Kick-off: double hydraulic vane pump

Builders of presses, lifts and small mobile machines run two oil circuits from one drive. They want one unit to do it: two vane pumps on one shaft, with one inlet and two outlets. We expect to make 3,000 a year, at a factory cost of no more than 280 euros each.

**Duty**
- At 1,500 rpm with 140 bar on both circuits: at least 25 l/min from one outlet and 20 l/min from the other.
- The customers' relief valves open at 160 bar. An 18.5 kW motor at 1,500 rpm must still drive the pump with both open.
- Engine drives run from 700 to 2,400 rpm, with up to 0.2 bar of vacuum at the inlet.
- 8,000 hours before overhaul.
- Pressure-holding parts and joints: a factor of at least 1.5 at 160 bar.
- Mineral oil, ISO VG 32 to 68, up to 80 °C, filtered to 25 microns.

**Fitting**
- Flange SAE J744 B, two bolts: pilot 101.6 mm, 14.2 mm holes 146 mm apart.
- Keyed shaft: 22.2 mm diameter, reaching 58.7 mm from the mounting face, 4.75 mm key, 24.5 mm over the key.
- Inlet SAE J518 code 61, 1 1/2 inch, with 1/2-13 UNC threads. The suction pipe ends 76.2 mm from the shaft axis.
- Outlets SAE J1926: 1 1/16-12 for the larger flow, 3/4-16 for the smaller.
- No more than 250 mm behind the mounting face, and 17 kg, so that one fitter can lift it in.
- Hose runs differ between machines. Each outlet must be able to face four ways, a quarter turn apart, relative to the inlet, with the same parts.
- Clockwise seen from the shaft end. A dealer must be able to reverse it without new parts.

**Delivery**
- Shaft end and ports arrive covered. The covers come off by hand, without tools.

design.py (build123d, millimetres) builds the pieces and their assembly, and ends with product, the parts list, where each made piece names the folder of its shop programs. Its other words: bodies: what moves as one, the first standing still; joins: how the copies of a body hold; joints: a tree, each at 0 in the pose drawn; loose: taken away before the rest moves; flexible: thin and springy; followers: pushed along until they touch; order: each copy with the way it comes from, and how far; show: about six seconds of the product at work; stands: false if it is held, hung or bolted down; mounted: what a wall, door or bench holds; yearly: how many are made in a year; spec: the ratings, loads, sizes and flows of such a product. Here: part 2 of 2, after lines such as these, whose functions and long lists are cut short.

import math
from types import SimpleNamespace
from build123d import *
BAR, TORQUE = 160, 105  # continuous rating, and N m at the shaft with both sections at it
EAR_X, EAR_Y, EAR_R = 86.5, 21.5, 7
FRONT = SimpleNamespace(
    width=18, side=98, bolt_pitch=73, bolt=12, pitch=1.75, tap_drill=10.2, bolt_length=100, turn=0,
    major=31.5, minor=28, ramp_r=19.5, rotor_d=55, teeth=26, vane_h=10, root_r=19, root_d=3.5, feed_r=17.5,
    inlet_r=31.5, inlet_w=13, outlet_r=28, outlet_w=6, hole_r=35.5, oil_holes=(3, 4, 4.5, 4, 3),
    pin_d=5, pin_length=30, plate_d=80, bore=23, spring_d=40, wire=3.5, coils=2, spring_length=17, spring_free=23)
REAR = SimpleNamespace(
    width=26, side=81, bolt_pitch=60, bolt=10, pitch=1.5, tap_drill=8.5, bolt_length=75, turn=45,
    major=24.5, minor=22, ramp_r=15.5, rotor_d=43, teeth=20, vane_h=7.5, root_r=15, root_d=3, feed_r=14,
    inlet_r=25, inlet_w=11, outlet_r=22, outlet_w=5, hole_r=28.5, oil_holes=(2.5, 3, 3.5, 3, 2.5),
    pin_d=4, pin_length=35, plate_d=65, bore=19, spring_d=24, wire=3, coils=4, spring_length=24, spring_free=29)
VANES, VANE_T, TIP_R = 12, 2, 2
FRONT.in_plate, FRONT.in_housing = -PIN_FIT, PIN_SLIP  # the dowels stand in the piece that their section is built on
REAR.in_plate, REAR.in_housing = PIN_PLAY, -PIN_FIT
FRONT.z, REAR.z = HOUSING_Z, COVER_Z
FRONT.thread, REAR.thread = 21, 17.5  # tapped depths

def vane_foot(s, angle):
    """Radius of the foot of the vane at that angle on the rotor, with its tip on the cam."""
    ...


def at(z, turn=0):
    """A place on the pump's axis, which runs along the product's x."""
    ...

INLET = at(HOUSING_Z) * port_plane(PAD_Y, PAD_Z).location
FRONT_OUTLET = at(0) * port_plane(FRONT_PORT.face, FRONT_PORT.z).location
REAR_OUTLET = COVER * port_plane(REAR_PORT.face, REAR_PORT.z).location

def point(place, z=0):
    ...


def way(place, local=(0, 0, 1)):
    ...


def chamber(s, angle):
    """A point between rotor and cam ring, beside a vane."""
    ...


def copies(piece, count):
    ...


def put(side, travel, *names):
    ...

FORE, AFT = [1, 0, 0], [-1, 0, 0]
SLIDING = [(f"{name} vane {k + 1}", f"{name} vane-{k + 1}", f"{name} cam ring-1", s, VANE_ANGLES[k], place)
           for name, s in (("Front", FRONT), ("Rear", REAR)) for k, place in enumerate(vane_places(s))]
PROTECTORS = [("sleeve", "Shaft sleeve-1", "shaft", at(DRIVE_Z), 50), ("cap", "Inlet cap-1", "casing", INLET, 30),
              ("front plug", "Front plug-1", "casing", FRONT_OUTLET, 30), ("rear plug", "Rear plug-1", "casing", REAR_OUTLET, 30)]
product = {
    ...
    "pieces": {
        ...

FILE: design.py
        "Back-up ring": {"bought": "back-up ring 32 x 35 x 1.3 PTFE, scarf cut", "material": "PTFE", "finish": "white plastic", "flexible": True},
        "Front dowel": {"bought": "ISO2338 5x30"},
        "Rear dowel": {"bought": "ISO2338 4x35"},
        "Front screw": {"bought": "ISO4762 M12x100", "finish": "blackened steel"},  # class 12.9, tightened to 110 N m
        "Rear screw": {"bought": "ISO4762 M10x75", "finish": "blackened steel"},  # class 12.9, tightened to 60 N m
    },
    "bodies": {  # the rotors float on their splines, and the plates in their bores, where spring and oil hold them on the rings
        "casing": ["Front body-1"],
        "shaft": ["Shaft-1", "Key-1", "Bearing inner ring-1", "Shaft circlip-1", "Front rotor-1", "Rear rotor-1"],
        **{name: [copy] for name, copy, *_ in SLIDING + PROTECTORS},
    },
    # Key and dowels are light drive fits; the coupling's hub and their blind holes shut them in
    "joins": [["Bearing inner ring-1", "Shaft-1", "press"], ["Key-1", "Shaft-1", "press"],
              ["Lip seal-1", "Front body-1", "press"], ["Bushing-1", "Inlet housing-1", "press"],
              *[[dowel, "Front plate-1", "press"] for dowel in copies("Front dowel", 2)],
              *[[dowel, "Inlet housing-1", "press"] for dowel in copies("Rear dowel", 2)]],
    "joints": [
        {"name": "drive", "type": "hinge", "on": "casing", "moves": "shaft", "at": point(at(0)), "axis": AFT},
        *[{"name": name, "type": "slide", "on": "shaft", "moves": name, "at": point(place), "axis": way(place, (1, 0, 0)),
           "range": [s.minor - s.vane_h - vane_foot(s, angle), s.major - s.vane_h - vane_foot(s, angle)]}
          for name, _, _, s, angle, place in SLIDING],
        # The protectors stick by friction and are pulled off before use
        *[{"name": name, "type": "slide", "on": on, "moves": name, "at": point(place), "axis": way(place), "range": [0, travel], "loose": True}
          for name, _, on, place, travel in PROTECTORS],
    ],
    # No spring pushes the vanes out: centrifugal force does, and then outlet oil under them
    "followers": [{"joint": name, "between": [copy, ring], "toward": 1} for name, copy, ring, *_ in SLIDING],
    "order": [
        {"put": ["Front body-1"]},
        put(FORE, 40, "Lip seal-1"),
        put(AFT, 45, "Back-up ring-1"),
        put(AFT, 45, "Neck O-ring-1"),
        {"group": "shaft", "steps": [
            {"put": ["Shaft-1"]},
            put(AFT, 190, "Bearing inner ring-1", "Bearing outer ring-1"),
            put(AFT, 170, "Shaft circlip-1")]},
        put(FORE, 190, "@shaft"),
        put(FORE, 65, "Body circlip-1"),
        put(AFT, 150, "Front spring-1"),
        {"group": "plate", "steps": [{"put": ["Front plate-1"]}, put(AFT, 10, *copies("Front dowel", 2))]},
        put(AFT, 155, "@plate"),  # it is in its bore before it meets the spring
        put(AFT, 120, "Front O-ring-1"),
        put(AFT, 120, "Front rotor-1"),
        put(AFT, 120, "Front cam ring-1"),
        put(AFT, 120, *copies("Front vane", VANES)),
        {"group": "housing", "steps": [
            {"put": ["Inlet housing-1"]},
            put(FORE, 60, "Bushing-1"),
            put(FORE, 10, "Front O-ring-2")]},
        put(AFT, 100, "@housing"),
        put(AFT, 110, *copies("Front screw", 4)),
        put(AFT, 40, "Rear O-ring-1", *copies("Rear dowel", 2)),
        put(AFT, 40, "Rear rotor-1"),
        put(AFT, 40, "Rear cam ring-1"),
        put(AFT, 40, *copies("Rear vane", VANES)),
        put(AFT, 15, "Rear plate-1"),
        put(AFT, 20, "Rear spring-1"),
        {"group": "cover", "steps": [{"put": ["Rear cover-1"]}, put(FORE, 10, "Rear O-ring-2")]},
        put(AFT, 50, "@cover"),
        put(AFT, 85, *copies("Rear screw", 4)),
        put([0, 0, 1], 60, "Key-1"),
        *[put(way(place), travel, copy) for _, copy, _, place, travel in PROTECTORS],
    ],
    "show": [{"move": {name: travel for name, *_, travel in PROTECTORS}, "seconds": 1.5},
             {"move": {"drive": 720}, "seconds": 4.5, "steady": True}],
    "stands": False,
    "mounted": ["Front body-1"],
    "spec": {
        "size": [284, 2 * EAR_X, 144], "grams": 14600,
        "mates": [["Front body-1", "SAE B pump", point(at(0)), FORE], ["Inlet housing-1", "flange port 1 1/2", point(INLET), way(INLET)],
                  ["Front body-1", "1 1/16-12 UN", point(FRONT_OUTLET), way(FRONT_OUTLET)],
                  ["Rear cover-1", "3/4-16 UNF", point(REAR_OUTLET), way(REAR_OUTLET)]],
        "loads": [{"joint": "drive", "newton_metres": TORQUE}, {"in": "Front body-1", "bar": BAR}, {"in": "Rear cover-1", "bar": BAR}],
        "flows": [  # the vanes carry the oil from each growing chamber to the next shrinking one
            *[{"of": "mineral oil", "bar": 1, "in": point(INLET, -15), "out": chamber(s, a)} for s in (FRONT, REAR) for a in (-8, 172)],
            *[{"of": "mineral oil", "bar": BAR, "in": chamber(s, a), "out": point(port, -18)}
              for s, port in ((FRONT, FRONT_OUTLET), (REAR, REAR_OUTLET)) for a in (98, 278)]],
    },
}
